**Kick-off: battery walking monster robot toy**

Our toy buyers want a monster robot for children of five and up. It walks, stops, splits its helmet, raises a snapping tiger's head, then closes up and walks on by itself. Children should get a surprise without having to steer anything. We plan 100,000 a year.

**What it must do**
- Walk at 25 mm/s or more on a table or hard floor, with blinking lights.
- Repeat walk and show at least every 15 s. It must not walk with the head out, and its noise belongs to the show only.
- Have arms that turn by hand and stay where they are put.
- Run on 3 V from household cells for 6 hours of play. Cells are changed without tools, and a cell put in backwards must do no harm.

**Limits**
- Fit a carton 290 mm high, 155 mm wide and 105 mm deep inside, with helmet shut and arms hanging.
- Weigh no more than 600 g with cells.
- Stay upright on an 8° slope, whichever way it faces.

**Child loads**
- 50 N outward on an arm.
- 50 N upward on the raised head.
- 20 N on the head from the front or the side.
- 20 N sideways on a foot.
- Children will hold a leg, the helmet, the head or the jaw while the motor runs. Nothing may break or strip.

**Who makes it**

We are a toy moulder with hand assembly. A mould may have one side slide at most. We solder wires by hand but have no line for circuit boards, so the sequence cannot rely on one.

# The design

**What the brief really asks**

The walking is modest. The hard parts are a sequence without electronics, and a child's hand on every moving piece. I start with walking, because it sets the stance.

A robot that lifts its feet must balance on one of them. With legs 50 mm apart and feet 37 mm wide, the inner edge of a foot lies 6.3 mm from the middle, so the robot would fall inward at each step. Wider feet would collide. I let both feet stay down and slide 12 mm fore and aft in opposition, on rollers that turn forward only. Each crank turn gives 4 × 6 mm, less half a ratchet tooth at each of two steps (1.9 mm) and the play (0.8 mm): 21.3 mm. At 91 rpm that is 32 mm/s.

**Cells and stance**

The motor takes about 0.4 A and three bulbs, lit half the time, 0.15 A. Six hours at 0.55 A need 3.3 Ah. AA cells hold about 2.5 Ah, so they fail. D cells would add some 146 g and break the mass limit. Two C cells in series, rated 7 Ah, remain.

I would like them low, but a C cell is 26.2 mm across and the shin is only 22.8 mm wide inside. They go upright in the back, in a bay 53.8 by 53.6 mm. Their axes stand 26 mm behind the seam and the heel rollers 29 mm, so backward is the weak direction for tipping. Ribs 8.4 mm apart at each plus contact admit a cell's pip and stop a flat end, so a reversed cell should make no circuit.

**One motor, two jobs**

A second motor for the show would need something to time it against the first. One 260-size motor with a cam wheel keeps the two in step for good. It gives 0.97 mN·m at 5,470 rpm. Gears of 8:30, 10:40 and 10:40 bring the crankshaft to 60:1; a branch before the crankshaft, with three 10:40 stages, brings the cam wheel to 15 × 64 = 960:1, one turn in 10.5 s.

A ramp on the cam wheel pushes the shift shaft 3.8 mm endwise and takes its pinion out of the walking gear, with 0.6 mm to spare. A spring puts it back. The drive is in mesh from 99° to 261° of the cam. The head is down from 92° to 266°, so the robot cannot walk with it raised unless a child holds it up.

The crankshaft gets 0.97 × 60 × 0.9³ = 42 mN·m. I allow 4 N at a leg, which on a 6 mm throw is 24 mN·m; both legs at once would ask 48 at mid-stroke, which slows the motor but does not stall it. The cam shaft is the danger: 0.97 × 960 × 0.9⁵ is 550 mN·m, and I estimate that the teeth bear 190. So the walking gear and the lift gear each drive through a moulded three-arm clutch meant to slip at 120 mN·m. Apart from the motor's brass pinion, gears and clutches are acetal, which runs on steel and springs well.

**Head and helmet from one movement**

The carrier rises 11 mm. A pin on each side works in a fork 6 mm from the helmet's hinge, and 2 × 6 × tan 42.5° = 11 mm turns each half by 85°. Separate springs on the halves would need latches; the fork works both ways.

If the cam drove the head directly, a child's grip would meet the gear train. Instead a 1.5 to 2.5 N spring lifts the head, and a 5 to 7 N spring pulls it down through a rocker that the cam holds off. At the top, 7 N × 16 mm over a 22 mm arm gives 5.1 N downward; at the bottom, 5 N × 11 mm over 17.6 mm leaves 3.1 N. The cam needs at most about 7 N × 16 mm × 0.48 = 54 mN·m, and its clutch should carry 90.

The short fork costs force. Each half weighs about 0.17 N at 18 mm from its hinge. Shut, it asks 0.17 × 18 × cos 42.5° / 8.1 = 0.28 N upward at the pin. Two halves and a head of some 0.4 N need about 1 N, and the lift spring gives 2.5 N there. The way down has a similar margin: near the bottom, 3.1 N and that 1 N of weight must beat the 2.5 N and the friction, which is to be tested.

An eccentric moves a link 2.6 mm, and its stud reaches the jaw's tail only while the head is up. If a child grips the head and the jaw together, the head cannot give. On a rigid link the running motor could then pull 42 mN·m / 1.3 mm = 32 N, and near stall some 150 N, which would break it. So the eccentric lifts the link by a firm bar but draws it down by a spring arm, moulded on in acetal 1 mm thick and 2 mm wide: 10 mm long, on a shank of 6.6 mm. Bent by the whole 2.6 mm, it pulls 2.6 × 467 / (10³ / 3 + 10² × 6.6) = 1.2 N and sees about 37 MPa, which acetal bears. Shutting the jaw takes only some 0.05 N.

For noise, a steel reed on a brass diaphragm meets 20 ridges on the shift gear. It touches them only when that gear is out of the walking drive, and gives about 120 plucks a second.

**Pieces, sized by the child**

- *Raised head, 50 N up.* A 2 mm steel pin through the gearbox stops the carrier. With 25 N at each block, 4.2 mm from the frame, it sees about 130 MPa.
- *Head, 20 N from the front.* The frame's two towers guide the carrier up to 192 mm. Near the top, 20 N × 20.6 mm on two sections of 1.8 × 5.8 mm is 20 MPa, ribs ignored, or 33 MPa for a push on the crown. ABS yields at about 40 MPa.
- *Foot, 20 N sideways.* The leg hangs on two rods: 20 N × 63 mm / 2 = 630 N·mm each, or 240 MPa in 3 mm steel. At 2 mm it would be 800 MPa and the rod would bend. A push at the sole, 88 mm down, makes it 330 MPa in 3 mm: the wire needs a higher yield, not yet specified.
- *Arm, 50 N outward.* A flanged ABS hub is trapped between the torso shells. A plastic tongue clicks in its 12 notches and holds the pose. Pulled at the claw, the arm levers on its drum's edge and loads the hub with 50 × 98 / 16 = 306 N; hub, ribs and cement must be worked out for that.

The torso, helmet, legs and head are moulded in HIPS, which cements cleanly. The torso's openings for neck, legs and arms run out to the seam, so its two moulds need no slide; each helmet half uses the one slide allowed. The battery door and gearbox frames are ABS, for snap and toughness. Lenses are clear red PS, and the horns, which meet the floor first in a headlong fall, are soft TPE. Shafts are headed from wire, with a collar where a pressed gear must stop. The roller trays are folded from 0.6 mm steel and zinc-plated.

**Wires and the order of building**

The plus lead runs through a resettable fuse and the belly switch to the motor and bulbs. The front shell carries the harness. The battery lead and the gearbox lead each end in a keyed plug, and 130 mm of slack lets the rear shell lie beside the front one for repair. The head bulb's leads have a loop at the neck.

Shafts stand upright in the right frame, four with gears already on them, while the last two gears are added; the left frame closes on them with three screws. Cranks, eccentric and cam wheel are pressed on before the motor goes in, so that an anvil can reach the shafts' far ends. Then come head, legs, front shell, helmet and arms, and the rear shell with three more screws of the same size.

**Check against the brief**

- Carton: met. 259 mm high, 137 mm wide, and 93 mm deep with the feet at full stride, against 290, 155 and 105 mm. Open, the helmet spans about 235 mm, so it must be packed shut.
- Mass: my first allowance was 465 g; the pieces add up to an estimated 520 g. Under 600 g either way, to be weighed.
- Speed: 32 mm/s by calculation at 3 V; grip on polished tables is to be tested. The limit of 25 mm/s needs 4,220 rpm; whether half-used cells still give that must be measured.
- Blinking lights: met by three self-flashing bulbs.
- Cycle, and no walking with the head out: met at 3 V unless a child holds the head up; 10.5 s with 4.7 s of walking. In that grip it walks on, so that case is not met: before release, a head held up must keep the walking drive out of mesh. The rocker stays up with a held head; what has to be worked out is a stop from it to the shift shaft, past the motor and the cam wheel. The model drawn here has no such stop yet.
- Noise in the show only: met by the reed's position: it overlaps the ridges by 0.5 mm, and they move 3.8 mm away for walking.
- Six hours: 3.3 Ah of a rated 7 Ah; to be tested at this drain.
- Tool-free door: met; a press on its tab frees the catch, and it has no screw.
- Reversed cell: it makes no circuit on paper, but its flat end stops only about 0.3 mm short of the free contact; to be tested. As 1.4° more bend closes that gap, the leaf's tolerance must be worked out.
- Slope: I estimate 11° backward, the worst way; to be tested with the legs at both ends of travel.
- Arms: they click and hold, by about 20 N·mm against 5 N·mm of weight, but turn all the way round only while the helmet is shut. The open halves are in their way, so an arm left up blocks the show. This is open: the buyer has yet to be asked whether a stop may limit the arms.
- Child loads: the head's stresses above are acceptable; the pull at the claw and the rods' wire are unsettled; cemented joints, the guide rods and the sideways push on the head are to be tested.
- Held parts: legs slip a clutch; head and helmet work against springs, and the jaw, even when gripped together with the head, against the mouth link's spring arm. To be tested.

One weak spot remains there. The toy draws about 1 A while the walking clutch slips, while the fuse holds 0.65 A and trips at 1.3 A, so a long hold may stop the toy until the fuse cools. Before release, a fuse must be chosen that holds 1 A and still trips on a short circuit.

design.py (build123d, millimetres) builds the pieces and their assembly, and ends with product, the parts list, where each made piece names the folder of its shop programs. Its other words: bodies: what moves as one, the first standing still; joins: how the copies of a body hold; joints: a tree, each at 0 in the pose drawn; stops: copies that meet at the end of a range; loops: pins that close a linkage; couples: gears, screws, belts and cables; followers: pushed along until they touch; plucks: bent aside at the tip; rolls: how it runs on the floor; springs: their two ends; cables: drawn only; order: each copy with the way it comes from, and how far; show: about six seconds of the product at work; along: threaded on before the wire is fixed; bends: pressed aside as the other moves; limbs: a latch, tab or flap that bends as part of its piece; yearly: how many are made in a year; spec: the ratings, loads, sizes and flows of such a product; drives: what moves each axis; tools: tool points with their payload. Part 1 of 3:

FILE: design.py
"""A battery toy that walks, stops, splits its helmet and raises a snapping tiger's head."""

from functools import cache
from math import acos, asin, atan2, cos, degrees, dist, exp, hypot, pi, radians, sin, sqrt, tan

from build123d import *


SIDES = (-1, 1)
WALL, RIB, DRAFT, FINE_DRAFT = 1.8, 1.3, 1.0, 0.6
PLAY = 0.2  # running play of moulded pieces

# Torso: x across, z above the floor, depth from the seam between the shells
DECK_Z, CHEST_Z, HIP_Z = 176, 132.5, 89
CHEST_HALF, WAIST_HALF, CHEST_DEPTH, BELLY_DEPTH = 49, 47.2, 22, 39
BELLY_R, FLANK_R, HIP_R, EDGE_R = 58, 28, 3, 1.2
BELT_Z, BELT_DEEP = (111.5, 115.5), 0.8
CROTCH_STEPS = ((10.3, 79), (8.7, 70))  # half width, underside
CROTCH_DEPTH = (10, 20)  # at its underside and at the hip
NECK_NOTCH_HALF, NECK_NOTCH_DEPTH, LEVER_NOTCH_X = 28.2, (29.5, 22.5), 42
LEG_NOTCH, HIP_RECESS = (13.6, 27.1, 19.3), (HIP_Z + 1.15, 29.3)  # inner, outer, depth; floor, depth
LABEL_HALF, LABEL_Z, LABEL_T, LABEL_RIB_Z = 40, (140, 168), 0.3, (138.6, 169.4)
VENT_X, VENT_Z, VENT_PITCH = 18.7, 170.8, 1.2
BUCKLE_HALF, BUCKLE_Z, CLASP_HALF, CLASP_Z = 11.8, (90, 105.8), 9.7, (94, 101)
LENS_X, LENS_Z, LENS_SIZE, LENS_CORNER, LENS_SUNK = 24.5, 112.7, (19.4, 40.4), (5, 6.8), 1.0
LENS_R, LENS_RISE, LENS_WALL, LENS_PEG, LENS_FLUTE = 14, 6.2, 1.2, (3.5, 10, 2), 1.5  # peg: out, up, diameter
LENS_END_ROOM = 0.2  # off each end of the lens, so that its gate's stub clears the seat's rim
BULB_D, BULB_L, BELLY_BULB_X, BELLY_BULB_DEPTH = 4, 9, 23, 27.5
SWITCH_Z, SWITCH_WINDOW, SWITCH_TRAVEL, SWITCH_DEPTH, SWITCH_PEG_Z, SWITCH_PEG_D = 126.8, (21, 7), 4, 36, 6.3, 2
KNOB_X, KNOB_HALF, SWITCH_PLATE = (-2, 3.8), 2.4, (24, 16.6, 0.8)
SWITCH_BODY, SWITCH_LEVER, SWITCH_PINS, SWITCH_FLOOR = (12.7, 6.9, 8), (4, 3, 4), (4.7, 3.2), 25  # a 3 A slide switch; pins: pitch, length
SCREW_D, SCREW_L, SCREW_PILOT, SCREW_HEAD, SCREW_SEAT = 2.6, 10, 2.1, 4.9, 2.5
SHELL_SCREWS = ((-42, 164.5), (42, 164.5), (0, 75.5))
PEG_AT, PEG_SIZE, PEG_DEPTH = (44.2, 155), (7.4, 8.4), 44.5
SOCKET_Z, SOCKET_H, SOCKET_DEPTH = (99, 144), 6, 29  # the gearbox's seats
WIRE_D, BELLY_CLIP, BACK_CLIP = 0.9, (8, 114.8, 32), (33.5, 146, 22)  # x, z, depth
PLUG_X, PLUG_Z, PLUG_DEPTH, SOCKET_SIZE, PLUG_NOSE, PLUG_GRIP = -40, (102, 110), 2, (4.5, 5.9, 9), (3, 4.4, 5), 3  # two-pin connectors of 2 mm pitch: battery, gearbox

# Battery bay for two IEC R14 (C) cells, and its door
CELL_D, CELL_L, CELL_X, CELL_Y, CELL_Z = 26.2, 50, 13.4, 26.3, 101.3
BAY_HALF, BAY_Z, BAY_FLOOR, BAY_WALL = 26.9, (99.5, 153.1), 12.6, 1.4
SHROUD_X, SHROUD_H, CRADLE_IN = (4.2, 5.6), 3.25, 18  # ribs beside each plus contact, which let only a cell's pip reach it
DOOR_HALF, DOOR_Z, DOOR_Y, DOOR_T, DOOR_TAB = 30.2, (98, 152.4), 39.8, 1.6, (13.8, 6.6)
DOOR_PIN_Z, DOOR_PIN_D, DOOR_LUG_X, DOOR_BAR_HALF, DOOR_MOUTH = 157, 3.4, (25.5, 30), 23, 1.4
CATCH_Z, CATCH_HALF, CATCH_T, CATCH_Y, CATCH_BARB = 94.2, 3, 1.4, 27, 0.7
CONTACT_T, CONTACT_W, CONTACT_RIVET_X, CONTACT_RIVET_IN, CONTACT_HOLE = 0.4, 8, (5, 21.8), 6.5, 2.1
TAG_X, TAG_W, TAG_EYE, TAG_END = -8.6, 3, (13, 1.2), 14.5  # the terminals' solder tags, from the leaf and from the rivets

HINGE_X, HINGE_Z, LUG_W, LUG_DEPTH, ROD_D, HINGE_ROD_L = 41, 181, 8, (19, 22.5, 25.5), 2, 47
HELMET_OPEN, DOME_Z, DOME_R, DOME_DEPTH, DOME_WALL, SEAM_GAP = 85, 187.5, 45, 41.5, 2.6, 0.25
COLLAR_Z, COLLAR_IN, BARREL_D, SERRATION = (176.8, 180.5), 1.4, 6, (21, 23.4, 25.8, 33, 36, 39, 42, 45)
WINDOW = ((5, 194), (13, 194), (13, 199), (34, 199), (36, 206), (29.5, 213.5), (21, 219), (12, 222), (5, 223))
WINDOW_T, WINDOW_LEDGE, WINDOW_EDGE = 1.2, 1.2, 5.2  # the pane's inner edge leaves room in the rebate for its gate's stub
HORN = ((19.2, 224.5, 15.5, 8.8), (24, 232.5, 13.4, 8.2), (27.6, 241, 10.6, 7.2), (27, 249, 7.6, 5.8), (23.4, 255.4, 5, 4.3), (20.9, 258, 3.8, 3.4))  # x, z, width, thickness
HORN_PEG, HORN_BARB = (21.4, 227, 5, 3.4, 6), 0.8  # x, z, width, thickness, length
PIN_ARM, FORK_SLOT, FINGER_T, FINGER_L, FINGER_BACK = 6, 3.1, 6, 10, 4.2  # the fork on each half
SHUT_PAD_X, OPEN_PAD_X = (25, 27.5), (47, 48.4)  # the stops on the deck

# Tiger's head, as raised
HEAD_OUTLINE = ((0, 166), (11, 167.5), (18.5, 172), (23.3, 178), (26.4, 185), (27, 191), (25.2, 197), (22, 203), (19.6, 209.5), (15.8, 214.8), (10.5, 218), (5.5, 218.8), (0, 218))
HEAD_POLE_Z, HEAD_DEPTH, HEAD_WALL, NECK_Z = 186, 20.5, 1.9, 173
FACE_FORMS = ((7.2, 204.6, 8.2, 6.2, 8.6), (0, 211.5, 6.8, 5.2, 8), (19, 195, 6, 6.5, 2.6), (14.2, 208.2, 3.6, 3.4, -1.6))  # muzzle, bridge, cheek, eye socket: x, z, width, height, rise
FACE_LINES = ((13.6, 212.6, 4.2, 1.7, 1.6), (0, 204.5, 1.5, 4, -0.9), (0, 217.5, 1.6, 3, -1.2), (17.5, 202.5, 4, 1.4, 1))  # brow, lip cleft, furrow, eyelid
EAR = ((17, 210.8), (28.6, 211), (29.4, 205), (25.2, 198), (20, 199))
EAR_HOLLOW, EYE_AT, EYE_D, PUPIL_D = ((22.4, 208.9), (27.2, 209), (27.6, 205.2), (25, 200.8)), (14, 207.6), 5.6, 2.8
NOSE, NOSE_R, NOSTRIL = ((0, 206.6), (7.2, 212.6), (4, 215.4)), 11.5, ((2, 210.4), (4.6, 212.4))
LIP = ((2, 203.3), (5.4, 202.4), (8.5, 200.8), (11.1, 198.6), (13.2, 196.2), (15.5, 193.9), (19.2, 191.3))
GUM = ((0, 204.1), (3.9, 203.7), (7.4, 202.4), (10.5, 200.3), (13, 197.8), (15.1, 195.4), (17.4, 193.4), (20.1, 191.8))
BITE = ((0, 199.8), (3.2, 199.6), (6, 198.8), (8.4, 197.2), (10.6, 195.1), (12.9, 192.8), (15.6, 190.6), (19.8, 188.7))
THROAT = ((19.4, 188), (19, 184), (17.2, 179.5), (14.5, 175.5), (13.5, 164))
JAW_Z, JAW_OPEN, JAW_SWING, JAW_SIZE, JAW_WALL = 189.5, 16, 21, (16, 25, 15), 1.6  # half width, length, depth
JAW_TAIL, JAW_CHEEK, JAW_PIN_D, JAW_RIB_X = 10.5, (2.8, 5.5), 4, (16.3, 18.1)  # cheek: width, depth
TONGUE_SUNK, TONGUE_T = 3.4, 1.4
HEAD_PIN_AT, HEAD_PIN_D, HEAD_TENON_Z, HEAD_TENON_W = (5.6, 206), 2.2, 187, 6

# Arm, in y and z from the shoulder's axis
SHOULDER_Z, ARM_X, DRUM_D, DRUM_L, DRUM_DOME, ARM_W, ARM_WALL = 155.5, 49.4, 32.6, 15.8, 3.2, 15.2, 1.6
ARM = ((-7, -10), (-4.5, -21), (-11.5, -37), (-10, -40), (4, -45), (7, -43.5), (16, -27.5), (16, -21), (11, -8))
WRIST_AT, WRIST_LEAN, ELBOW_AT = (-3.8, -44), 20, (6.5, -24.5)
CLAW = ((-13, -43.8), (-28, -62), (-27, -75), (-21.5, -82), (1, -78.5), (8.5, -66), (4.5, -50.2))
CLAW_EYE, CLAW_GAP = (-10.3, -66.5, 20), ((-15.5, -70), (-16.8, -84), (-4.6, -84), (-5.2, -70))
HUB_D, HUB_RIB_X, CLICK_D, CLICK_W, CLICKS, CLICK_DEEP = 8, 37, 15, 3, 12, 0.9
CLICK_T, CLICK_ROOT, CLICK_PRELOAD = 1.6, (15, 22), 0.35

# Leg, in y and z; widths from its seam
LEG_X, LEG_WALL, FOOT_HALF, SHIN_HALF, KNEE_HALF, HIP_HALF = 25, 1.6, 18.7, 13, 14.6, 11
FOOT = ((-39, 6.5), (41, 6.5), (40.5, 43), (-38.5, 30.7))
SHIN = ((-25.3, 27), (29, 27), (33, 41), (16, 55.5), (14, 68), (13, 88.5), (-13, 88.5), (-15.3, 66), (-15, 53.4), (-20.5, 38))
KNEE_AT, KNEE_D, KNEE_RIB_Z, THIGH_STEP_Z = (-4.5, 60), 26.4, (57.5, 61, 64.5), 82.5
EMBLEM = ((0, 27.6), (14.4, 24.8), (11.5, 21.2), (1.9, 20), (1.9, 16.6), (5.8, 15.4), (0, 8.4))
GUSSET_Y, FOOT_DOMES = range(-13, 22, 5), ((-27, 24, 4), (-18, 25, 5.5), (-7, 26.5, 7.5), (6, 28.5, 10), (23, 31, 14))  # y, z, diameter
SPACER_Y, SPACER_Z, SPACER_T, SPACER_L = (7.5, 29.5), 9, 3, 5.8  # the bars that keep the feet apart
LEG_PINS = ((-31, 24), (29, 36), (0, 79))
AXLE_Y, ROLLER_D, ROLLER_W, RATCHET_D, RATCHET_TEETH, AXLE_L = (-27, 29), 18, 5.5, 11, 30, 32
TRAY_HALF, TRAY_Y, TRAY_Z, TRAY_T, TRAY_H = 12.5, (-37, 39), 2.8, 0.6, 10
PAWL_T, PAWL_W, PAWL_X, PAWL_RIVET_Y, PAWL_FLAT, RATCHET_DEEP = 0.25, 3.6, 5.4, (-4, 7), (-8, 11), 0.55  # a tongue buckles at 33 N, and a skidding roller asks 18

# Gearbox: module 0.5 on shafts of 2 and 3 mm; teeth, bearings, cam, ramp and the head's guides are greased
MODULE, PROFILE_SHIFT, BACKLASH, PRESSURE_ANGLE = 0.5, 0.3, 0.07, 20
MOTOR_TEETH, FIRST_TEETH, PINION_TEETH, WHEEL_TEETH = 8, 30, 10, 40
SHAFT_D, OUTPUT_D, STUB_D, SQUARE, COLLAR_W = 2, 3, 1.6, 2.2, 1
PRESS, BEARING_PLAY, GEAR_BORE, LEAD_IN, LAND = 0.05, 0.1, 2.08, 0.4, 2.8  # with all play taken up, no mesh has a contact ratio under 1.1
FRAME_IN, FRAME_T, FRAME_Y, FRAME_Z = 8.7, 1.8, (-28.9, 10.9), (91.5, 160)
FIRST_X, SHIFT_X, MOUTH_X, IDLER_X, WALK_X, LIFT_X = -8.5, -5.5, 0.7, 3.1, 6.3, 8.5  # where each wheel's back stands on its shaft
WHEEL_W, SHIFT_PINION, MOTOR_PINION, PLAIN_W, PLAIN_WEB = 2, 6.2, 4, 3, 0.9
GATE_GROOVE_D, GATE_GROOVE_DEEP = (5, 10), 0.5  # in the left frame, where the stub of the first gear's gate runs
CLUTCH_HUB_R, CLUTCH_ARM_R, CLUTCH_NOTCH_R, CLUTCH_ARM, CLUTCH_NOTCHES, CLUTCH_SLEEVE = 4.1, (5.1, 7), (7.2, 7.8), 98, 12, 5
GUIDE_Y, GUIDE_Z, GUIDE_D, GUIDE_STUB, CAP_D = (-13, 9), 94.2, 3, (2.4, 3.2), 5.6  # stub: diameter, length
CRANK_THROW, CRANK_PIN_D, SHIFT_TRAVEL, SHIFT_TAIL = 6, 3, 3.8, 2.4  # tail: what the shift shaft keeps behind its spring's seat while the robot walks


def onward(point, length, angle):
    return point[0] + length * cos(radians(angle)), point[1] + length * sin(radians(angle))


STAGE = MODULE * (PINION_TEETH + WHEEL_TEETH) / 2
CRANK_AT = (-10, 106)
SHIFT_AT = onward(CRANK_AT, STAGE, 108)
MOUTH_AT = onward(SHIFT_AT, STAGE, 23)
IDLER_AT = onward(MOUTH_AT, STAGE, 82)
CAM_AT = onward(IDLER_AT, STAGE, 176)
MOTOR_AT = onward(MOUTH_AT, MODULE * (MOTOR_TEETH + FIRST_TEETH) / 2, 110)
MOTOR_D, MOTOR_L, MOTOR_BOSS, MOTOR_SHAFT, MOTOR_SEAT, MOTOR_GRIP = 23.8, 26.9, 2.3, 8.8, 8, 0.25  # 260 size: the can, and the rear boss on top of it
PILLARS, DOWELS = ((-22.5, 95.5), (-25.6, 143), (6.8, 146.8)), ((-24, 103), (8.3, 153.3))
TOWER_HALF, TOWER_Z, TOWER_RIB, POST_HALF, POST_T, POST_Z = 2.9, (140.5, 192), 3.4, 8.5, 2.6, (152, 157)
LIFT = 2 * PIN_ARM * tan(radians(HELMET_OPEN / 2))
CAM_NOSE_D, CAM_X = 5, (19.4, 21.7)
CAM_TIMES = (6, 94, -32, -92)  # ends of the top dwell and of the two flanks, from the top
RAMP_TIMES, RAMP_X, RAMP_W = ((96, 102), (-96, -118)), 14.2, 2.2  # crest and foot of the drop into mesh, and of the rise out of it
ECCENTRIC_D, ECCENTRIC_THROW, LINK_Y, LINK_W, LINK_T, LINK_GUIDE_Z = 6, 1.3, 6, 4, 2, (131, 147)
LINK_SPRING = 1  # thickness of the link's spring arm, which gives 2.6 mm at 1.2 N
BAR_Y, BAR_Z, LEVER_X, LEVER_STEP = (-6, -3.4), (167, 172), (29.4, 32.4), (24.5, 177.4)
ROCKER_AT, ROCKER_ARM, ROCKER_HUB_D, ROCKER_TIP_D, ROCKER_SQUARE, ROCKER_JOURNALS = (-26, 156), 22.5, 7, 3, 3.8, (3.2, 6)
TAB_Z, TAB_H, TAB_OUT, OVERRUN = 151.5, 3, 10, (0.35, 0.3)  # the lift arm stays under the bar of a head that is pushed down; overrun: of the rocker above, of the cam below
FOLLOWER_ARM, FOLLOWER_X, HOOK_X, HOOK_T, HOOK_LIP, ANCHOR_AT = 16.5, (22.3, 24.9), 27.6, 2.2, 2.2, (7, 104)
LIFT_SPRING_D, LIFT_SPRING_WIRE, LIFT_SPRING_Z, RETURN_SPRING_D, RETURN_SPRING_WIRE = 5.6, 0.4, (149.5, 174.5), 4.8, 0.5
STOP_PIN_AT, STOP_PIN_X = (4.1, 165), -12.2
HEAD_BULB_Z, SHIFT_SPRING_D, SPRING_CUP_X, SPRING_WIRE = 179.5, 3.6, 12.4, 0.3
SOUNDER_AT, SOUNDER_D, SOUNDER_RIM, SOUNDER_X, DIAPHRAGM_T = (1.4, 105.5), 15.6, 1.4, -8, 0.1
RASP_R, RASP_H, RASP_TEETH, REED_T, REED_W = (6, 8.5), 0.6, 20, 0.15, 1.8

FRONT, REAR, SIDE = Plane.XZ, Plane((0, 0, 0), (-1, 0, 0), (0, 1, 0)), Plane.YZ  # where a piece's own Z is -y, +y and +x


def poly(points, r=0):
    with BuildSketch() as sketch:
        with BuildLine():
            Polyline(*points, close=True)
        make_face()
        if r:
            fillet(sketch.vertices(), r)
    return sketch.sketch


def rect(x0, x1, y0, y1, r=0):
    return poly([(x0, y0), (x1, y0), (x1, y1), (x0, y1)], r)


def pad(x, y, width, height, r=0):
    return rect(x - width / 2, x + width / 2, y - height / 2, y + height / 2, r)


def circle(x, y, d):
    with BuildSketch() as sketch:
        with Locations((x, y)):
            Circle(d / 2)
    return sketch.sketch


def oval(x, y, half_x, half_y):
    with BuildSketch() as sketch:
        with Locations((x, y)):
            Ellipse(half_x, half_y)
    return sketch.sketch


def slot(a, b, width):
    with BuildSketch() as sketch:
        with Locations(((a[0] + b[0]) / 2, (a[1] + b[1]) / 2)):
            SlotCenterToCenter(dist(a, b), width, rotation=degrees(atan2(b[1] - a[1], b[0] - a[0])))
    return sketch.sketch


def grown(outline, by):
    if not by:
        return outline
    with BuildSketch() as sketch:
        add(outline)
        offset(amount=by, kind=Kind.INTERSECTION)
    return sketch.sketch


def both_sides(half):
    """A symmetric outline from the points of its right half."""
    return [*half, *((-x, y) for x, y in reversed(half) if x)]


def post(outline, z0, z1, taper=DRAFT, edge=0):
    """The outline, true at z0, drawn in by the taper toward z1, where its edge may be rounded."""
    way = 1 if z1 > z0 else -1
    with BuildPart() as body:
        extrude(Pos(Z=z0) * outline, abs(z1 - z0), dir=(0, 0, way))
        if taper:
            draft([f for f in body.faces() if f.bounding_box().size.Z > 0.01], Plane((0, 0, z0), z_dir=(0, 0, way)), taper)
        if edge:
            fillet(body.edges().group_by(Axis.Z)[-1 if way > 0 else 0], edge)
    return body.part


def prism(outline, z0, z1):
    return post(outline, z0, z1, 0)


def ball(x, y, z, r):
    with BuildPart() as body:
        with Locations((x, y, z)):
            Sphere(r, rotation=(0, 90, 0))
    return body.part


def blister(x, y, z, d, rise):
    """A shallow dome of that diameter on the face at z."""
    r = (d * d / 4 + rise * rise) / (2 * rise)
    return ball(x, y, z + rise - r, r) & prism(circle(x, y, d + 2), z - 0.3, z + rise + 1)


def turned(profile):
    """A body round Z from its (radius, z) points."""
    with BuildPart() as body:
        revolve(Plane.XZ * poly(profile), Axis.Z)
    return body.part


def lead_in(x, y, d, z, way, size=LEAD_IN):
    """The chamfer at the mouth of a hole that runs that way from the face at z."""
    return (Pos(x, y, z) * turned([(0, 0), (d / 2 + size, 0), (d / 2 - 0.1, way * (size + 0.1)), (0, way * (size + 0.1))])).solid()


def bore(x, y, d, mouth, end, size=LEAD_IN):
    return prism(circle(x, y, d), mouth, end) + lead_in(x, y, d, mouth, 1 if end > mouth else -1, size)


def bearing(x, y, d, face, end):
    """A hole that is straight for its land from that face, and drafted from there to its end."""
    land = face + (LAND if end > face else -LAND)
    return prism(circle(x, y, d), face, land) + post(circle(x, y, d), land, end, -FINE_DRAFT)


def square_bore(across, mouth, end):
    return prism(pad(0, 0, across, across), mouth, end) + post(pad(0, 0, across + 0.6, across + 0.6), mouth, mouth + (0.4 if end > mouth else -0.4), 45)


def across_x(outline, x0, x1):
    """An outline in Y and Z, drawn along X."""
    return (Plane.YZ * prism(outline, x0, x1)).solid()


def across_y(outline, y0, y1):
    """An outline in X and Z, drawn along Y."""
    return (Plane.XZ * prism(outline, -y1, -y0)).solid()


def flipped(part):
    with BuildPart() as other:
        add(part.mirror(Plane.YZ))
    return other.part


# The torso's shells, each with X across, Y up and Z out from the seam
BELLY_CENTRE = BELLY_DEPTH - BELLY_R
LENS_SLOPE = degrees(atan2(LENS_X, sqrt(BELLY_R**2 - LENS_X**2)))
LENS_DEPTH = BELLY_CENTRE + sqrt(BELLY_R**2 - LENS_X**2) - LENS_SUNK / cos(radians(LENS_SLOPE))


def belly(proud):
    return across_y(circle(0, BELLY_CENTRE, 2 * (BELLY_R + proud)), 60, 190)


def on_belly(outlines, proud, sunk=0.5):
    skin = belly(proud) - belly(-sunk)
    return [skin & prism(o, CHEST_DEPTH - 2, BELLY_DEPTH + 5) for o in outlines]


def waist_plan(inset):
    x = WAIST_HALF - FLANK_R
    centre = (x, BELLY_CENTRE + sqrt((BELLY_R - FLANK_R) ** 2 - x * x))
    blend = onward(centre, FLANK_R - inset, degrees(atan2(centre[1] - BELLY_CENTRE, x)))
    flank = onward(centre, FLANK_R - inset, DRAFT)
    seam = onward(flank, flank[1] + 2, DRAFT - 90)
    with BuildSketch() as plan:
        with BuildLine():
            for s in SIDES:
                Line((s * seam[0], seam[1]), (s * flank[0], flank[1]))
                RadiusArc((s * flank[0], flank[1]), (s * blend[0], blend[1]), -s * (FLANK_R - inset))
            ThreePointArc(blend, (0, BELLY_DEPTH - inset), (-blend[0], blend[1]))
            Line(seam, (-seam[0], seam[1]))
        make_face()
    return plan.sketch


@cache
def torso_body(inset=0):
    seam, half, front = -1 if inset else 0, CHEST_HALF - inset, BELLY_DEPTH + 1
    with BuildSketch() as chest_outline:
        add(rect(-half, half, CHEST_Z + inset, DECK_Z - inset))
        fillet(chest_outline.vertices().group_by(Axis.Y)[-1], max(2.4 - inset, 0.9))
    with BuildPart() as chest:
        add(post(chest_outline.sketch, seam, front))
        add(belly(-inset) + prism(rect(-60, 60, 100, 185), -2, CHEST_DEPTH - inset), mode=Mode.INTERSECT)
        if not inset:
            fillet([e for e in chest.edges() if e.bounding_box().min.Z > CHEST_DEPTH - 0.1 and e.center().Y > CHEST_Z + 2 and (e.bounding_box().min.Y > DECK_Z - 4 or abs(e.center().X) > half - 2)], EDGE_R)
    with BuildPart() as waist:
        add(across_y(waist_plan(inset), HIP_Z - 5, CHEST_Z + 4))
        add(post(rect(-60, 60, HIP_Z + inset, 150), seam, front), mode=Mode.INTERSECT)
        fillet([e for e in waist.edges() if e.bounding_box().max.Y < HIP_Z + inset + 1 and e.bounding_box().max.Z > 1], HIP_R - inset)
    with BuildPart() as crotch:
        add([post(rect(inset - w, w - inset, z + inset, HIP_Z + 5), seam, front) for w, z in CROTCH_STEPS])
        low, (near, far) = CROTCH_STEPS[1][1], CROTCH_DEPTH
        add(across_x(poly([(low - 1, -2), (low - 1, near - 1.1 * inset), (HIP_Z + 4, far - 1.1 * inset), (HIP_Z + 4, -2)]), -20, 20), mode=Mode.INTERSECT)
    with BuildPart() as body:
        add([chest.part, waist.part, crotch.part])
    return body.part


def lug_outline(side, low, wider=0):
    with BuildSketch() as lug:
        add(slot((side * HINGE_X, low - LUG_W), (side * HINGE_X, HINGE_Z), LUG_W + wider))
        add(rect(-60, 60, low, 200), mode=Mode.INTERSECT)
    return lug.sketch


def shell_notches(front):
    """The openings for neck, levers, legs and shoulders, all open to the seam."""
    inner, outer, leg = LEG_NOTCH
    deep, lever = NECK_NOTCH_DEPTH[not front], PLAY + (-BAR_Y[0] if front else FINGER_T / 2 + 1)
    neck = [(NECK_NOTCH_HALF, -4), (NECK_NOTCH_HALF - 0.4, 9), (24, 16.5), *([(17, 22), (8, deep)] if front else [(11, deep)])]
    hip = [(inner - 0.2, -4), (outer + 0.3, -4), (outer, leg), (inner + 0.1, leg)]  # the leg's beam covers it from inside
    return [
        across_y(poly(both_sides(neck), 3), DECK_Z - 3.2, DECK_Z + 1.6),
        across_y(poly(both_sides([(LEVER_NOTCH_X + 0.2, -1), (LEVER_NOTCH_X, lever)])), DECK_Z - 3, DECK_Z + 1),
        *(across_y(poly([(s * x, z) for x, z in hip]), HIP_Z - 0.5, HIP_Z + 2.6) for s in SIDES),
        *(post(rect(s * (inner - 0.4), s * (outer + 0.5), HIP_RECESS[0], HIP_Z + 3), -1, HIP_RECESS[1], FINE_DRAFT) for s in SIDES),
        across_x(circle(SHOULDER_Z, 0, HUB_D + 2 * PLAY), -CHEST_HALF - 0.5, CHEST_HALF + 0.5),
    ]


def from_wall(features):
    """Ribs and bosses, cut off inside the torso's wall."""
    return [s for f in features for s in (f & torso_body(WALL / 2)).solids()]


def boss(x, y, d, top):
    """A boss that tapers from the torso's wall to its top at that depth."""
    return post(circle(x, y, d + 2 * (BELLY_DEPTH - top) * tan(radians(FINE_DRAFT))), BELLY_DEPTH, top, FINE_DRAFT)


def rib(x0, x1, y0, y1, top):
    """A rib or block that has this outline at its top and thickens toward the torso's wall."""
    return post(rect(x0, x1, y0, y1), top, BELLY_DEPTH, -FINE_DRAFT)


def helmet_stops(side):
    """The pad that the shut half's collar rests on, and the one that its open dome meets."""
    centre = onward((HINGE_X, HINGE_Z), hypot(HINGE_X, DOME_Z - HINGE_Z), degrees(atan2(DOME_Z - HINGE_Z, -HINGE_X)) - HELMET_OPEN)
    under_dome = centre[1] - sqrt(DOME_R**2 - (OPEN_PAD_X[0] - centre[0]) ** 2)
    shut, opened = ([side * x for x in span] for span in (SHUT_PAD_X, OPEN_PAD_X))
    return [post(rect(*shut, DECK_Z - 1.5, COLLAR_Z[0] + 0.22), 6, 33, FINE_DRAFT) & belly(-0.3), post(rect(*opened, DECK_Z - 1.6, under_dome - 0.02), 0, 5, FINE_DRAFT)]


def torso_shell(rib_top, rod_seat):
    with BuildPart() as shell:
        add(torso_body())
        add(post(rect(-60, 60, *BELT_Z), -0.5, BELLY_DEPTH + 1, -FINE_DRAFT) - across_y(waist_plan(BELT_DEEP), 100, 130), mode=Mode.SUBTRACT)
        for s in SIDES:
            add(post(lug_outline(s, DECK_Z - 1.6), *LUG_DEPTH[:2]))
            add(post(circle(s * HINGE_X, HINGE_Z, 6.2), LUG_DEPTH[1] - 1, LUG_DEPTH[2], 3, 0.8))
            loft([Pos(Z=z) * rect(s * HINGE_X - w / 2, s * HINGE_X + w / 2, DECK_Z - 1, top) for z, w, top in ((0, LUG_W + 0.6, DECK_Z + 0.3), (LUG_DEPTH[0], LUG_W, DECK_Z + 0.6))])
            add(rod_seat.moved(Pos(s * HINGE_X, HINGE_Z)), mode=Mode.SUBTRACT)
            add(helmet_stops(s))
        add(torso_body(WALL), mode=Mode.SUBTRACT)
        for s in SIDES:  # shoulder bearings, boxed to the side walls
            room = post(rect(s * (HUB_RIB_X + RIB), s * 60, SHOULDER_Z - 5.2, SHOULDER_Z + 5.2), 0, BELLY_DEPTH, FINE_DRAFT)
            add(from_wall([rib(s * HUB_RIB_X, s * 55, SHOULDER_Z - 6.5, SHOULDER_Z + rib_top, 0) - room]))
    return shell.part


def lens_outline(x, y, wider=0, shorter=0):
    w, h, (cx, cy) = LENS_SIZE[0], LENS_SIZE[1] - 2 * shorter, LENS_CORNER
    half = [(w / 2 - cx, -h / 2), (w / 2, cy - h / 2), (w / 2, h / 2 - cy), (w / 2 - cx, h / 2)]
    return grown(poly([(x + u, y + v) for u, v in both_sides(half)]), wider)


def over_seat(x, depth, side, sunk=0):
    """All that lies in front of a lens's slanted seat."""
    return (Pos(x, 0, depth) * Rot(Y=side * LENS_SLOPE) * prism(rect(-30, 30, -40, 200), -sunk, 20)).solid()


def click_socket(side, wall):
    x, z = side * (HUB_RIB_X - PLAY - CLICK_W / 2), SHOULDER_Z + CLICK_D / 2 + 0.6 + CLICK_T / 2
    return pad(x, z, CLICK_W + 2 * wall, CLICK_T + 2 * wall)


def make_front_shell():
    window_w, window_h = SWITCH_WINDOW
    with BuildPart() as shell:
        add(torso_shell(7.2, bore(0, 0, ROD_D - PRESS, LUG_DEPTH[0], HINGE_ROD_L / 2)))
        add(on_belly([pad(0, z, 2 * LABEL_HALF + 1.6, 1) for z in LABEL_RIB_Z], 0.7))
        add(on_belly([pad(s * VENT_X, VENT_Z + k * VENT_PITCH, 4.4, 0.6) for s in SIDES for k in range(4)], 0.3))
        add(on_belly([pad(0, SWITCH_Z, window_w + 3, window_h + 3)], 0.5))
        add(on_belly([rect(-BUCKLE_HALF, BUCKLE_HALF, *BUCKLE_Z)], 0.3, 1.5))
        add(on_belly([rect(1.2 - BUCKLE_HALF, BUCKLE_HALF - 1.2, CLASP_Z[0] - 1.2, BUCKLE_Z[1] - 1.4)], 0.7))
        add(on_belly([slot((-11.8, sum(BELT_Z) / 2), (11.8, sum(BELT_Z) / 2), 2)], 0.5, 1.2))
        add(post(rect(-CLASP_HALF, CLASP_HALF, *CLASP_Z), BELLY_DEPTH - 1, BELLY_DEPTH + 1.6, 25))
        add(post(poly(both_sides([(0, CLASP_Z[0] - 0.6), (2.2, sum(CLASP_Z) / 2), (0, CLASP_Z[1] + 1)]), 0.7), BELLY_DEPTH, BELLY_DEPTH + 2.1, 8))
        for s in SIDES:
            add(from_wall([post(lens_outline(s * LENS_X, LENS_Z, 1.4), BELLY_DEPTH, 20, FINE_DRAFT) & over_seat(s * LENS_X, LENS_DEPTH, s, WALL)]))
            add(prism(lens_outline(s * LENS_X, LENS_Z, 0.3), 20, 45) & over_seat(s * LENS_X, LENS_DEPTH, s), mode=Mode.SUBTRACT)
            add(boss(s * BELLY_BULB_X, LENS_Z, BULB_D + 2.4, BELLY_BULB_DEPTH) - over_seat(s * LENS_X, LENS_DEPTH, s, 1))
            add(post(circle(s * BELLY_BULB_X, LENS_Z, BULB_D + 0.2), BELLY_BULB_DEPTH, BELLY_DEPTH, FINE_DRAFT), mode=Mode.SUBTRACT)
            add([prism(circle(s * (LENS_X + LENS_PEG[0]), LENS_Z + t * LENS_PEG[1], LENS_PEG[2] + 0.1), 20, 45) for t in SIDES], mode=Mode.SUBTRACT)
            add(from_wall([post(click_socket(s, 1.2), CLICK_ROOT[0], BELLY_DEPTH, -FINE_DRAFT)]))
            add(post(click_socket(s, 0.03), CLICK_ROOT[0], CLICK_ROOT[1], FINE_DRAFT), mode=Mode.SUBTRACT)
        add(from_wall([rib(-12, 12, SWITCH_Z - 8.3, SWITCH_Z + 8.3, SWITCH_DEPTH) - rib(-12 + RIB, 12 - RIB, SWITCH_Z - 4.2, SWITCH_Z + 4.2, 20)]))  # seat of the switch plate
        add([prism(circle(0, SWITCH_Z + s * SWITCH_PEG_Z, SWITCH_PEG_D), SWITCH_DEPTH - 2.8, SWITCH_DEPTH + 0.5) for s in SIDES])
        add(prism(pad(0, SWITCH_Z, window_w, window_h), SWITCH_DEPTH - 1, BELLY_DEPTH + 2), mode=Mode.SUBTRACT)
        x, z, depth = BELLY_CLIP
        add(from_wall(rib(s * x - 1.2, s * x + 1.2, z + t * WIRE_D / 2, z + t * (WIRE_D / 2 + RIB), depth) for s in SIDES for t in SIDES))
        add(from_wall([rib(-CHEST_HALF, PLUG_X + SOCKET_SIZE[0] / 2, z - 1, z + 1, PLUG_DEPTH + 1) for z in (1.5 * PLUG_Z[0] - PLUG_Z[1] / 2, sum(PLUG_Z) / 2, 1.5 * PLUG_Z[1] - PLUG_Z[0] / 2)]))  # hold the sockets
        add([prism(pad(PLUG_X, z, SOCKET_SIZE[0] + 1, SOCKET_SIZE[1] + 0.04), 0, PLUG_DEPTH + SOCKET_SIZE[2]) for z in PLUG_Z], mode=Mode.SUBTRACT)
        add(from_wall([rib(-CHEST_HALF, -FRAME_OUT - MOTOR_L - 0.5, MOTOR_AT[1] - 7.5, MOTOR_AT[1] - 7.5 + RIB, 3)]))  # keeps the motor in its seat
        add(from_wall(rib(s * (LEVER_X[1] + 0.4), s * CHEST_HALF, BAR_Z[0] - 0.2, BAR_Z[0] + 1.6, -BAR_Y[1] - 0.4) for s in SIDES))  # take a sideways push on the head
        for z in SOCKET_Z:
            half = FRAME_IN + FRAME_T + 0.1
            add(from_wall([rib(-half - RIB, half + RIB, z - SOCKET_H / 2 - RIB, z + SOCKET_H / 2 + RIB, SOCKET_DEPTH) - post(pad(0, z, 2 * half, SOCKET_H + 0.1), SOCKET_DEPTH, BELLY_DEPTH, FINE_DRAFT)]))
        for x, z in SHELL_SCREWS:
            add(from_wall([boss(x, z, 2 * SCREW_D, 0)]))
            add(post(circle(x, z, SCREW_PILOT + 0.05), 0, CHEST_DEPTH - WALL if x else CROTCH_DEPTH[0] - 0.3, FINE_DRAFT), mode=Mode.SUBTRACT)
        add(shell_notches(True), mode=Mode.SUBTRACT)
    return shell.part


def bay_outline(wall=0):
    return rect(-BAY_HALF - wall, BAY_HALF + wall, BAY_Z[0] - wall, BAY_Z[1] + wall, 1 + wall)


def bay_room(wall=0):
    return post(bay_outline(wall), BAY_FLOOR - wall, DOOR_Y + 2, -FINE_DRAFT)


def door_bore(x0, x1):
    return across_x(circle(DOOR_PIN_Z, DOOR_Y + DOOR_T / 2, DOOR_PIN_D + PLAY), *sorted((x0, x1)))


def door_lug_rooms():
    """The pockets for the door's pins, open to the inside for the mould's core."""
    half = (DOOR_PIN_D + PLAY) / 2
    ends = [(s * (DOOR_LUG_X[0] - 0.1), s * (DOOR_LUG_X[1] - 1.4)) for s in SIDES]
    return [post(rect(*x, DOOR_PIN_Z - half, DOOR_PIN_Z + half), DOOR_Y + DOOR_T / 2, 26, -FINE_DRAFT) + door_bore(*x) for x in ends]


def catch_way():
    """The opening that the door's catch swings through, down to its ledge."""
    side = [(CATCH_Z - 0.2, CATCH_Y), (CATCH_Z - 2.8, DOOR_Y), (CATCH_Z + CATCH_T + 1.1, DOOR_Y), (CATCH_Z + CATCH_T + 1, CATCH_Y)]
    return across_x(poly(side), -CATCH_HALF - 1, CATCH_HALF + 1) & post(pad(0, CATCH_Z, 2 * CATCH_HALF + 0.4, 10), CATCH_Y, DOOR_Y, -FINE_DRAFT)


def contact_rivets():
    """x and z of the rivets: two in the bridge below, two in each terminal above."""
    return [(s * CONTACT_RIVET_X[0], BAY_Z[0] + CONTACT_RIVET_IN) for s in SIDES] + [(s * x, BAY_Z[1] - CONTACT_RIVET_IN) for s in SIDES for x in CONTACT_RIVET_X]


def tag_ways():
    """Windows at the foot of the bay's upper wall, through which the solder tags stand clear of the plastic; X as the rear shell has it."""
    return [post(pad(-s * CELL_X - TAG_X, BAY_Z[1] + BAY_WALL / 2, TAG_W + 1.2, BAY_WALL + 1), BAY_FLOOR - BAY_WALL - 1, BAY_FLOOR + 1.4, FINE_DRAFT) for s in SIDES]


def make_rear_shell():
    pin_y = DOOR_Y + DOOR_T / 2
    with BuildPart() as shell:
        add(torso_shell(8, bore(0, 0, ROD_D + 0.15, LUG_DEPTH[0], HINGE_ROD_L / 2 + 0.3, 2 * LEAD_IN)))
        add(post(rect(-DOOR_HALF, DOOR_HALF, DOOR_Z[0] - 0.3, DOOR_PIN_Z - 2, 1), 28, DOOR_Y - 0.1, FINE_DRAFT) - torso_body(WALL / 2))
        add(from_wall([bay_room(BAY_WALL)]))
        add(bay_room(), mode=Mode.SUBTRACT)
        cradles = [post(rect(-BAY_HALF - 0.8, BAY_HALF + 0.8, z - 0.7, z + 0.7), BAY_FLOOR - 0.5, BAY_FLOOR + 7, FINE_DRAFT) for z in (CELL_Z + CRADLE_IN, CELL_Z + CELL_L - CRADLE_IN)]
        add([c - [across_y(circle(s * CELL_X, CELL_Y, CELL_D + 0.1), *BAY_Z) for s in SIDES] for c in cradles])
        add(tag_ways(), mode=Mode.SUBTRACT)
        for s, wall in zip(SIDES, BAY_Z):  # shrouds and polarity marks at each cell's plus end
            add([post(rect(*(s * CELL_X + t * x for x in SHROUD_X), wall - s * SHROUD_H, wall + s), BAY_FLOOR - 0.5, CELL_Y + 5, FINE_DRAFT) for t in SIDES])
            add([prism(pad(s * CELL_X, wall - s * z, *size), BAY_FLOOR, BAY_FLOOR + 0.3) for z, size in ((14, (5, 1)), (14, (1, 5)), (BAY_Z[1] - BAY_Z[0] - 14, (5, 1)))])
        x, z, depth = BACK_CLIP
        add(from_wall(rib(x + t * WIRE_D / 2, x + t * (WIRE_D / 2 + RIB), z - 1.2, z + 1.2, depth) for t in SIDES))
        add([prism(circle(x, z, CONTACT_HOLE), BAY_FLOOR - 3, BAY_FLOOR + 1) for x, z in contact_rivets()], mode=Mode.SUBTRACT)
        for s in SIDES:
            add(post(rect(s * DOOR_LUG_X[0], s * DOOR_LUG_X[1], DOOR_PIN_Z - 3.4, DOOR_PIN_Z + 3.4), 28, pin_y + 3, FINE_DRAFT, 0.9) - torso_body(WALL / 2))
            add(post(rect(s * DOOR_BAR_HALF, s * (DOOR_LUG_X[0] + 0.5), DOOR_PIN_Z - 3, DOOR_PIN_Z + 3), 28, pin_y - 0.3, FINE_DRAFT) - torso_body(WALL / 2) - door_bore(0, s * 40))
            mouth = poly([(DOOR_PIN_Z + t * w / 2, y) for t, way in ((1, 1), (-1, -1)) for w, y in ((DOOR_MOUTH, pin_y), (DOOR_MOUTH, pin_y + 2.2), (DOOR_T + 0.5, pin_y + 3.1))[::way]])
            add(across_x(mouth, *sorted((s * DOOR_BAR_HALF, s * (DOOR_LUG_X[1] - 1.5)))), mode=Mode.SUBTRACT)  # the door's flat pin snaps in here
            add(from_wall([rib(s * (HUB_RIB_X - CLICK_W), s * (HUB_RIB_X + 2), SHOULDER_Z + 7.7, SHOULDER_Z + 10.2, 2.3)]))  # keeps the click tongue in its socket
            add(post(pad(s * PEG_AT[0], PEG_AT[1], *PEG_SIZE, 1.5), CHEST_DEPTH - 1, PEG_DEPTH, DRAFT, 0.8))
            add(post(pad(s * PEG_AT[0], PEG_AT[1], PEG_SIZE[0] - 3, PEG_SIZE[1] - 3, 0.8), CHEST_DEPTH - 3, PEG_DEPTH - 1.5), mode=Mode.SUBTRACT)
        add(door_lug_rooms(), mode=Mode.SUBTRACT)
        add(post(rect(-OUTSIDE_X - LINK_T - 1.6, -OUTSIDE_X - LINK_T - 0.1, LINK_GUIDE_Z[1] + 3, LINK_GUIDE_Z[1] + 6.5), BAY_FLOOR - 1, LINK_Y - 1.5, FINE_DRAFT))  # keeps the mouth link
        add(from_wall(rib(s * 1.2, s * (1.2 + RIB), HIP_Z + 1, CATCH_Z - 0.2, CATCH_Y) for s in SIDES))  # the catch's ledge
        add(catch_way(), mode=Mode.SUBTRACT)
        add(from_wall(boss(x, z, SCREW_HEAD + 2.8, 0) for x, z in SHELL_SCREWS))
        add(screw_wells(), mode=Mode.SUBTRACT)
        add([prism(circle(x, z, SCREW_D + 0.3), 0, SCREW_SEAT) for x, z in SHELL_SCREWS], mode=Mode.SUBTRACT)
        add(shell_notches(False), mode=Mode.SUBTRACT)
    return shell.part


def screw_wells(wall=0):
    return [post(circle(x, z, SCREW_HEAD + 0.4 + 2 * wall), SCREW_SEAT - wall, CHEST_DEPTH + 4, -FINE_DRAFT) for x, z in SHELL_SCREWS]


def catch_window():
    return prism(rect(-CATCH_HALF, CATCH_HALF, CATCH_Z - 1.2, CATCH_Z), CATCH_Y - 0.7, DOOR_Y + 4)


def make_battery_door():
    top, (wide, narrow), (low, high) = DOOR_Y + DOOR_T, DOOR_TAB, DOOR_Z
    with BuildPart() as door:
        ear = [(DOOR_BAR_HALF, high), (DOOR_BAR_HALF, DOOR_PIN_Z + 1.2), (DOOR_BAR_HALF - 3.5, DOOR_PIN_Z + 1.2), (DOOR_BAR_HALF - 4, DOOR_PIN_Z - 0.4)]
        add(prism(poly(both_sides([(narrow, HIP_Z), (wide, low), (DOOR_HALF, low), (DOOR_HALF, high), *ear]), 0.6), DOOR_Y, top))
        for s in SIDES:
            pin = circle(DOOR_PIN_Z, DOOR_Y + DOOR_T / 2, DOOR_PIN_D) & rect(150, 165, DOOR_Y, top)
            add(across_x(pin, *sorted((s * (DOOR_BAR_HALF - 2), s * (DOOR_LUG_X[1] - 1.7)))))
            add(prism(poly([(s * 18.4, 139.3), (s * 26.6, 144), (s * 18.4, 148.7)], 0.6), top, top + 0.5))
            add([post(slot((s * (17.4 + 3.6 * k), 105), (s * (17.4 + 3.6 * k), 108.8), 2), top, top + 0.6, 20) for k in range(3)])
        add([prism(pad(0, 119 + 1.7 * k, 46, 0.9), top, top + 0.4) for k in range(7)])
        add(post(poly(both_sides([(6.6, 102), (10.4, 108.5)]), 0.8), top, top + 0.5, 20))
        add(post(slot((-9, 107.4), (9, 107.4), 1.8), top, top + 1.8, 8))
        tip, crest = CATCH_Y - 2.8, CATCH_Z - 0.2 - CATCH_BARB  # the barb leads in at 30 degrees and holds square; a press of 15 N on the tab's tip lifts it off its ledge
        blade = [(CATCH_Z, DOOR_Y), (CATCH_Z + CATCH_T + 0.15, DOOR_Y), (CATCH_Z + CATCH_T, tip), (CATCH_Z + 0.3, tip), (crest, CATCH_Y - 0.7), (crest, CATCH_Y - 0.05), (CATCH_Z, CATCH_Y - 0.05)]
        add(across_x(poly(blade), -CATCH_HALF, CATCH_HALF) & post(pad(0, CATCH_Z, 2 * CATCH_HALF, 8), DOOR_Y, tip - 1))
        add(catch_window() & prism(pad(0, CATCH_Z, 20, 20), DOOR_Y, top + 1), mode=Mode.SUBTRACT)  # a window over the barb
    return door.part

def make_chest_label():
    with BuildPart() as label:
        angle = degrees(acos(LABEL_HALF / BELLY_R))
        with BuildSketch(Plane.XZ.offset(-LABEL_Z[0])):
            with BuildLine():
                inner = CenterArc((0, BELLY_CENTRE), BELLY_R, angle, 180 - 2 * angle)
                outer = CenterArc((0, BELLY_CENTRE), BELLY_R + LABEL_T, angle, 180 - 2 * angle)
                Line(inner @ 0, outer @ 0)
                Line(inner @ 1, outer @ 1)
            make_face()
        extrude(amount=LABEL_Z[0] - LABEL_Z[1])
    return label.part


def lens_dome(inset):
    r, straight, h = LENS_R - inset, LENS_SIZE[1] / 2 - LENS_CORNER[1] - 3, LENS_SIZE[1] / 2
    with BuildPart() as dome:
        with BuildSketch():
            add(slot((0, -straight), (0, straight), 2 * r))
            add(rect(0, 2 * r, -2 * h, 2 * h), mode=Mode.INTERSECT)
        revolve(axis=Axis.Y, revolution_arc=-180)
    return (Rot(Y=LENS_SLOPE) * Pos(Z=LENS_RISE - LENS_R) * dome.part).solid()


def lens_room(wall):
    return post(lens_outline(0, 0, 0.05 - wall, LENS_END_ROOM), -6, 12, FINE_DRAFT) & lens_dome(wall)


def make_belly_lens():
    out, up, d = LENS_PEG
    with BuildPart() as lens:
        add(lens_room(0))
        add(lens_room(LENS_WALL), mode=Mode.SUBTRACT)
        add([prism(pad(out - (k + 1.5) * LENS_FLUTE, 0, 0.6, 2 * up + 8), -1, 10) & (lens_dome(LENS_WALL / 2) - lens_dome(LENS_WALL + 0.3)) for k in range(5)])  # flutes that spread the light
        add(over_seat(0, 0, 1), mode=Mode.INTERSECT)
        add([post(circle(out, s * up, d + 0.15), 8, -4.2, FINE_DRAFT) & (lens_dome(LENS_WALL / 2) + prism(pad(out, s * up, 4, 4), -5, -1)) for s in SIDES])
    return lens.part


# The helmet, as shut, in the product's frame; its right half is drawn
FINGER_ANGLE = 180 + HELMET_OPEN / 2


@cache
def dome(proud=0, raised=0):
    with BuildPart() as body:
        add(Sphere(DOME_R + proud, mode=Mode.PRIVATE).rotate(Axis.Z, 180))
        scale(by=(1, (DOME_DEPTH + proud) / (DOME_R + proud), 1))
    return (Pos(Z=DOME_Z + raised) * body.part).solid()


def helmet_skirt(inset, top):
    with BuildPart() as skirt:
        loft([Pos(Z=z) * oval(0, 0, DOME_R - inset + flare, DOME_DEPTH - inset + flare).rotate(Axis.Z, 180) for z, flare in ((top - 15, 0.2), (top, 0))])
    return skirt.part


@cache
def helmet_room(wall=DOME_WALL):
    middle = DOME_Z + 0.8
    return (dome(-wall, 0.8) & prism(pad(0, 0, 120, 120), middle, 250)) + helmet_skirt(wall, middle)


def relief(outline, plane, proud, sunk=0.6):
    """An outline in x and z, laid on the dome from the front or the rear."""
    body = (FRONT * prism(outline, 3, 50)).solid()
    return (dome(proud) - dome(-sunk)) & (body if plane is FRONT else body.mirror(Plane.XZ))


def two_way(outline, half, taper=DRAFT, edge=0):
    """An outline in x and z, drawn out to front and rear from the helmet's parting."""
    body = (FRONT * post(outline, 0, half, taper, edge)).solid()
    return body + body.mirror(Plane.XZ)


def window_cutter(wider):
    return (FRONT * post(grown(poly(WINDOW), wider), 8, 50, -FINE_DRAFT)).solid()


def horn_peg_plane():
    return Plane((HORN_PEG[0], 0, HORN_PEG[1]), (0, 1, 0), (cos(radians(FINGER_ANGLE)), 0, sin(radians(FINGER_ANGLE))))


def horn_peg(wider=0):
    width, thick, length = HORN_PEG[2:]
    return (horn_peg_plane() * prism(oval(0, 0, (thick + wider) / 2, (width + wider) / 2), -3, length)).solid()


def horn_barb():
    width, thick, length = HORN_PEG[2:]
    with BuildPart() as barb:
        loft([horn_peg_plane().offset(at) * oval(0, 0, thick / 2 + proud, width / 2 + proud) for at, proud in ((0, 2 * HORN_BARB), (length + 1, -0.6))])
        add(dome(-DOME_WALL - 0.03, 0.8), mode=Mode.INTERSECT)
    return barb.part


@cache
def helmet_blank():
    with BuildPart() as blank:
        add(dome() & prism(pad(0, 0, 120, 120), COLLAR_Z[1], 250))
        add(prism(oval(0, 0, DOME_R - COLLAR_IN, DOME_DEPTH - COLLAR_IN).rotate(Axis.Z, 180), COLLAR_Z[0], COLLAR_Z[1] + 1))
        add(relief(rect(-2, 3.6, 182, 229), FRONT, 0.5))
        add(relief(slot((21.5, 194.5), (27.5, 194.5), 1.6), FRONT, 1))
        add(relief((circle(0, 184, 2 * 41) - circle(0, 181.5, 2 * 37.5)) & rect(-2, 50, 198, 240), REAR, 0.7))
        add(two_way(poly([(-2, 221.5), (24, 219.5), (21.5, 226.5), (-2, 227.5)]), 26, 3) & across_x(poly([(5, 210), (27, 210), (22, 230), (5, 230)]), -5, 40))  # rear visor
        for x in (34.8, 39.4):
            reach = DOME_DEPTH * sqrt(1 - (x * x + 16) / DOME_R**2)
            add((REAR * post(circle(-x, 191.5, 4.4), 4, reach + 3, FINE_DRAFT, 0.6)).solid())
        add(two_way(poly([(29, 222.6), (39, 222.8), (45.4, 211.6), (37, 207)]), 2.2, 3))  # crest
        teeth = [onward((0, DOME_Z), DOME_R + (2.6, 1.6)[k % 2], 31 + 1.2 * k) for k in range(13)]
        add(two_way(poly([onward((0, DOME_Z), DOME_R - 1, 31), *teeth, onward((0, DOME_Z), DOME_R - 1, 45.4)]), 3.4, 3))
        add(relief(rect(-2, 1.3, COLLAR_Z[1] + 0.5, 231.5), REAR, 0.9))  # lip along the seam
        add(two_way(poly([(42, 202.5), (45.4, 202), (47.4, 195), (42, 194)]), 4, 3))
        add([two_way(circle(*onward((0, DOME_Z), DOME_R + 0.1, a), 1.6), 3.5, 3) for a in SERRATION])
        add([under_finger(1.3), under_finger(-20) & prism(pad(0, 0, 120, 120), 160, COLLAR_Z[1] + 0.3)], mode=Mode.SUBTRACT)
        add([across_y(circle(HINGE_X, HINGE_Z, LUG_W + 2.4), *sorted((s * (LUG_DEPTH[0] - PLAY), s * 50))) for s in SIDES], mode=Mode.SUBTRACT)
        add(window_cutter(-WINDOW_LEDGE), mode=Mode.SUBTRACT)
        add(window_cutter(0) - dome(-WINDOW_T), mode=Mode.SUBTRACT)
        add(prism(rect(SEAM_GAP, 60, -60, 60), 160, 250), mode=Mode.INTERSECT)
    return blank.part


def on_finger(along, aside, opened=0):
    """A point along and beside the finger that the head's lever lifts, from the hinge."""
    return onward(onward((HINGE_X, HINGE_Z), along, FINGER_ANGLE - opened), aside, FINGER_ANGLE - opened - 90)


def under_finger(root, half=60):
    """All that lies under the finger's back, which slopes one degree to its tip."""
    back = [on_finger(along, FINGER_BACK - along * tan(radians(DRAFT))) for along in (root, 90)]
    return across_y(poly([*back, on_finger(90, -90), on_finger(root, -90)]), -half, half)


def helmet_knuckle():
    """The hinge's barrel, and the fork in which the head's lever works the half both ways."""
    half = LUG_DEPTH[0] - PLAY
    web = poly([on_finger(*p) for p in ((1.5, 0), (1.5, 5), (-9, 5), (-9, -1.5), (0, -1.5))])
    fork = poly([on_finger(*p) for p in ((0, 5), (FINGER_L, 5), (FINGER_L, 0.4 - FINGER_BACK), (PIN_ARM - 1.5, 0.2 - FINGER_BACK), (0, 0.3 - BARREL_D / 2))], 0.6)
    with BuildPart() as knuckle:
        add(two_way(web, half, FINE_DRAFT) & dome(-0.5))
        add(across_y(fork - slot(on_finger(PIN_ARM - 0.2, 0), on_finger(2 * FINGER_L, 0), FORK_SLOT), -FINGER_T / 2, FINGER_T / 2))
        add(under_finger(-20), mode=Mode.INTERSECT)
        add(two_way(circle(HINGE_X, HINGE_Z, BARREL_D), half, FINE_DRAFT))
    return knuckle.part


def hinge_bore():
    mouth = (FRONT * lead_in(HINGE_X, HINGE_Z, ROD_D + 0.45, LUG_DEPTH[0] - PLAY, -1)).solid()
    return two_way(circle(HINGE_X, HINGE_Z, ROD_D + 0.15), LUG_DEPTH[0], -0.5) + mouth


@cache
def make_right_helmet():
    with BuildPart() as half:
        add(helmet_blank())
        add(helmet_room(), mode=Mode.SUBTRACT)
        add(helmet_knuckle())
        add([hinge_bore(), horn_peg(-0.1)], mode=Mode.SUBTRACT)
    return half.part


def make_left_helmet():
    return flipped(make_right_helmet())


@cache
def make_right_window():
    with BuildPart() as window:
        add(dome())
        add([relief(rect(x, x + 1, 195.5, 213), FRONT, 0.4) for x in (6.4, 8.1, 9.8, 11.5)])
        add(dome(-WINDOW_T), mode=Mode.SUBTRACT)
        add((FRONT * post(grown(poly(WINDOW), 0.1) & rect(WINDOW_EDGE, 60, 160, 250), 8, 50, 0)).solid(), mode=Mode.INTERSECT)
    return window.part


def make_left_window():
    return flipped(make_right_window())


def make_horn():
    sections = []
    for k, (x, z, width, thick) in enumerate(HORN):
        before, after = HORN[max(k - 1, 0)], HORN[min(k + 1, len(HORN) - 1)]
        sections.append(Plane((x, 0, z), (0, 1, 0), (after[0] - before[0], 0, after[1] - before[1])) * oval(0, 0, thick / 2, width / 2))
    with BuildPart() as horn:
        loft(sections)
        fillet(horn.edges().sort_by(Axis.Z)[-1], 1.3)
        add(dome(), mode=Mode.SUBTRACT)
        add([horn_peg(), horn_barb()])
    return horn.part


# The tiger's head: two shells with X across, Y up and Z out from the seam
def swell(forms, x, y):
    return sum(rise * exp(-((((x - s * fx) / w) ** 2 + ((y - fy) / h) ** 2) ** 1.3)) for fx, fy, w, h, rise in forms for s in (SIDES if fx else (1,)))


@cache
def skull(forms=(), wall=0):
    """The head's half, lofted through rings from its seam to the middle of the mouth."""
    rim = Edge.make_spline([Vector(p) for p in both_sides(HEAD_OUTLINE)], periodic=True)

    def skin(u, t):
        edge, full = rim.position_at(u % 1), sin(t) ** 0.9
        reach = cos(t) ** 0.8 * (1 - 0.03 * full)
        x, y = edge.X * reach, HEAD_POLE_Z + (edge.Y - HEAD_POLE_Z) * reach
        return Vector(x, y, HEAD_DEPTH * full + swell(forms, x, y) * min(1, 1.6 * full) ** 2)

    def inside(u, t):
        here = skin(u, t)
        return here - (skin(u + 0.001, t) - here).cross(skin(u, t + 0.004) - here).normalized() * wall if wall else here

    count, steps = (56, 18) if wall or not forms else (80, 26)
    rings = [[inside(0.04 + 0.92 * k / count, radians(82) * j / steps) for k in range(count + 1)] for j in range(steps + 1)]
    rings[0] = [Vector(p.X, p.Y, -0.4 - wall / 4) for p in rings[0]]
    rings[-1] = [Vector(p.X, p.Y, max(q.Z for q in rings[-1])) for p in rings[-1]]
    return Solid.make_loft([Wire([Edge.make_spline(ring, parameters=list(range(count + 1))), Edge.make_line(ring[-1], ring[0])]) for ring in rings])


@cache
def face_depth(x, y):
    return max(p.Z for p, _ in skull(FACE_FORMS + FACE_LINES).find_intersection_points(Axis((abs(x), y, 0), (0, 0, 1))))


def gum_stations():
    """The gum's root under the lip and its biting edge, from one corner of the mouth to the other."""
    right = [(Vector(*root, face_depth(*root) - 0.7), Vector(*bite, face_depth(*root) - 1.3)) for root, bite in zip(GUM, BITE)]
    return [tuple(Vector(-p.X, p.Y, p.Z) for p in pair) for pair in right[:0:-1]] + right


def gum(front, back):
    return Solid.make_loft([Wire.make_polygon([p + Vector(0, 0, z) for p, z in ((root, front), (tip, front), (tip, back), (root, back))]) for root, tip in gum_stations()], ruled=True)


def upper_teeth():
    """The gum, and a pointed tooth between each two of its stations."""
    roots, tips = ([root + (tip - root) * share for root, tip in gum_stations()] for share in (0.12, 0.95))
    with BuildPart() as teeth:
        add(gum(0, -1.6))
        for a, b, c, d in zip(roots, roots[1:], tips, tips[1:]):
            corners = [p - Vector(0, 0, 0.3) for p in (a + (b - a) * 0.05, b + (a - b) * 0.05, (c + d) / 2)]
            top = sum(corners, Vector()) / 3 + Vector(0, 0, 1.1)
            add(Solid.make_loft([Wire.make_polygon(corners), Wire.make_polygon([top + (p - top + Vector(0, 0, 1.1)) * 0.2 for p in corners])], ruled=True))
    return teeth.part


def ear(side, high):
    with BuildPart() as body:
        add(post(poly([(side * x, y) for x, y in EAR], 2), -1, high, 4, 1.2))
        add(post(poly([(side * x, y) for x, y in EAR_HOLLOW], 1.1), 4.1, 2, 20), mode=Mode.SUBTRACT)
    return body.part


def behind_seam():
    return prism(pad(0, HEAD_POLE_Z, 80, 80), -3, 0)


def neck_cut():
    return post(rect(-40, 40, 150, NECK_Z), -1, 40, -DRAFT)


def mouth_cut():
    return post(poly(both_sides(LIP + THROAT)), 3, 40, -FINE_DRAFT)


def head_inside(features, forms):
    return [s for f in features for s in (f & skull(forms, HEAD_WALL / 2)).solids()]


def jaw_bearings():
    return [post(rect(s * JAW_RIB_X[0], s * JAW_RIB_X[1], JAW_Z - 4, JAW_Z + 4.5), 0, 30, -FINE_DRAFT) - across_x(circle(JAW_Z, 0, JAW_PIN_D + PLAY), -30, 30) for s in SIDES]


def under_bite():
    """The corners of the mouth, in front of the lower halves of the jaw's bearings."""
    return [prism(poly([(s * x, y) for x, y in (*BITE[-3:], (19, 184.5), (BITE[-3][0], 184.5))]), 4.5, 40) for s in SIDES]
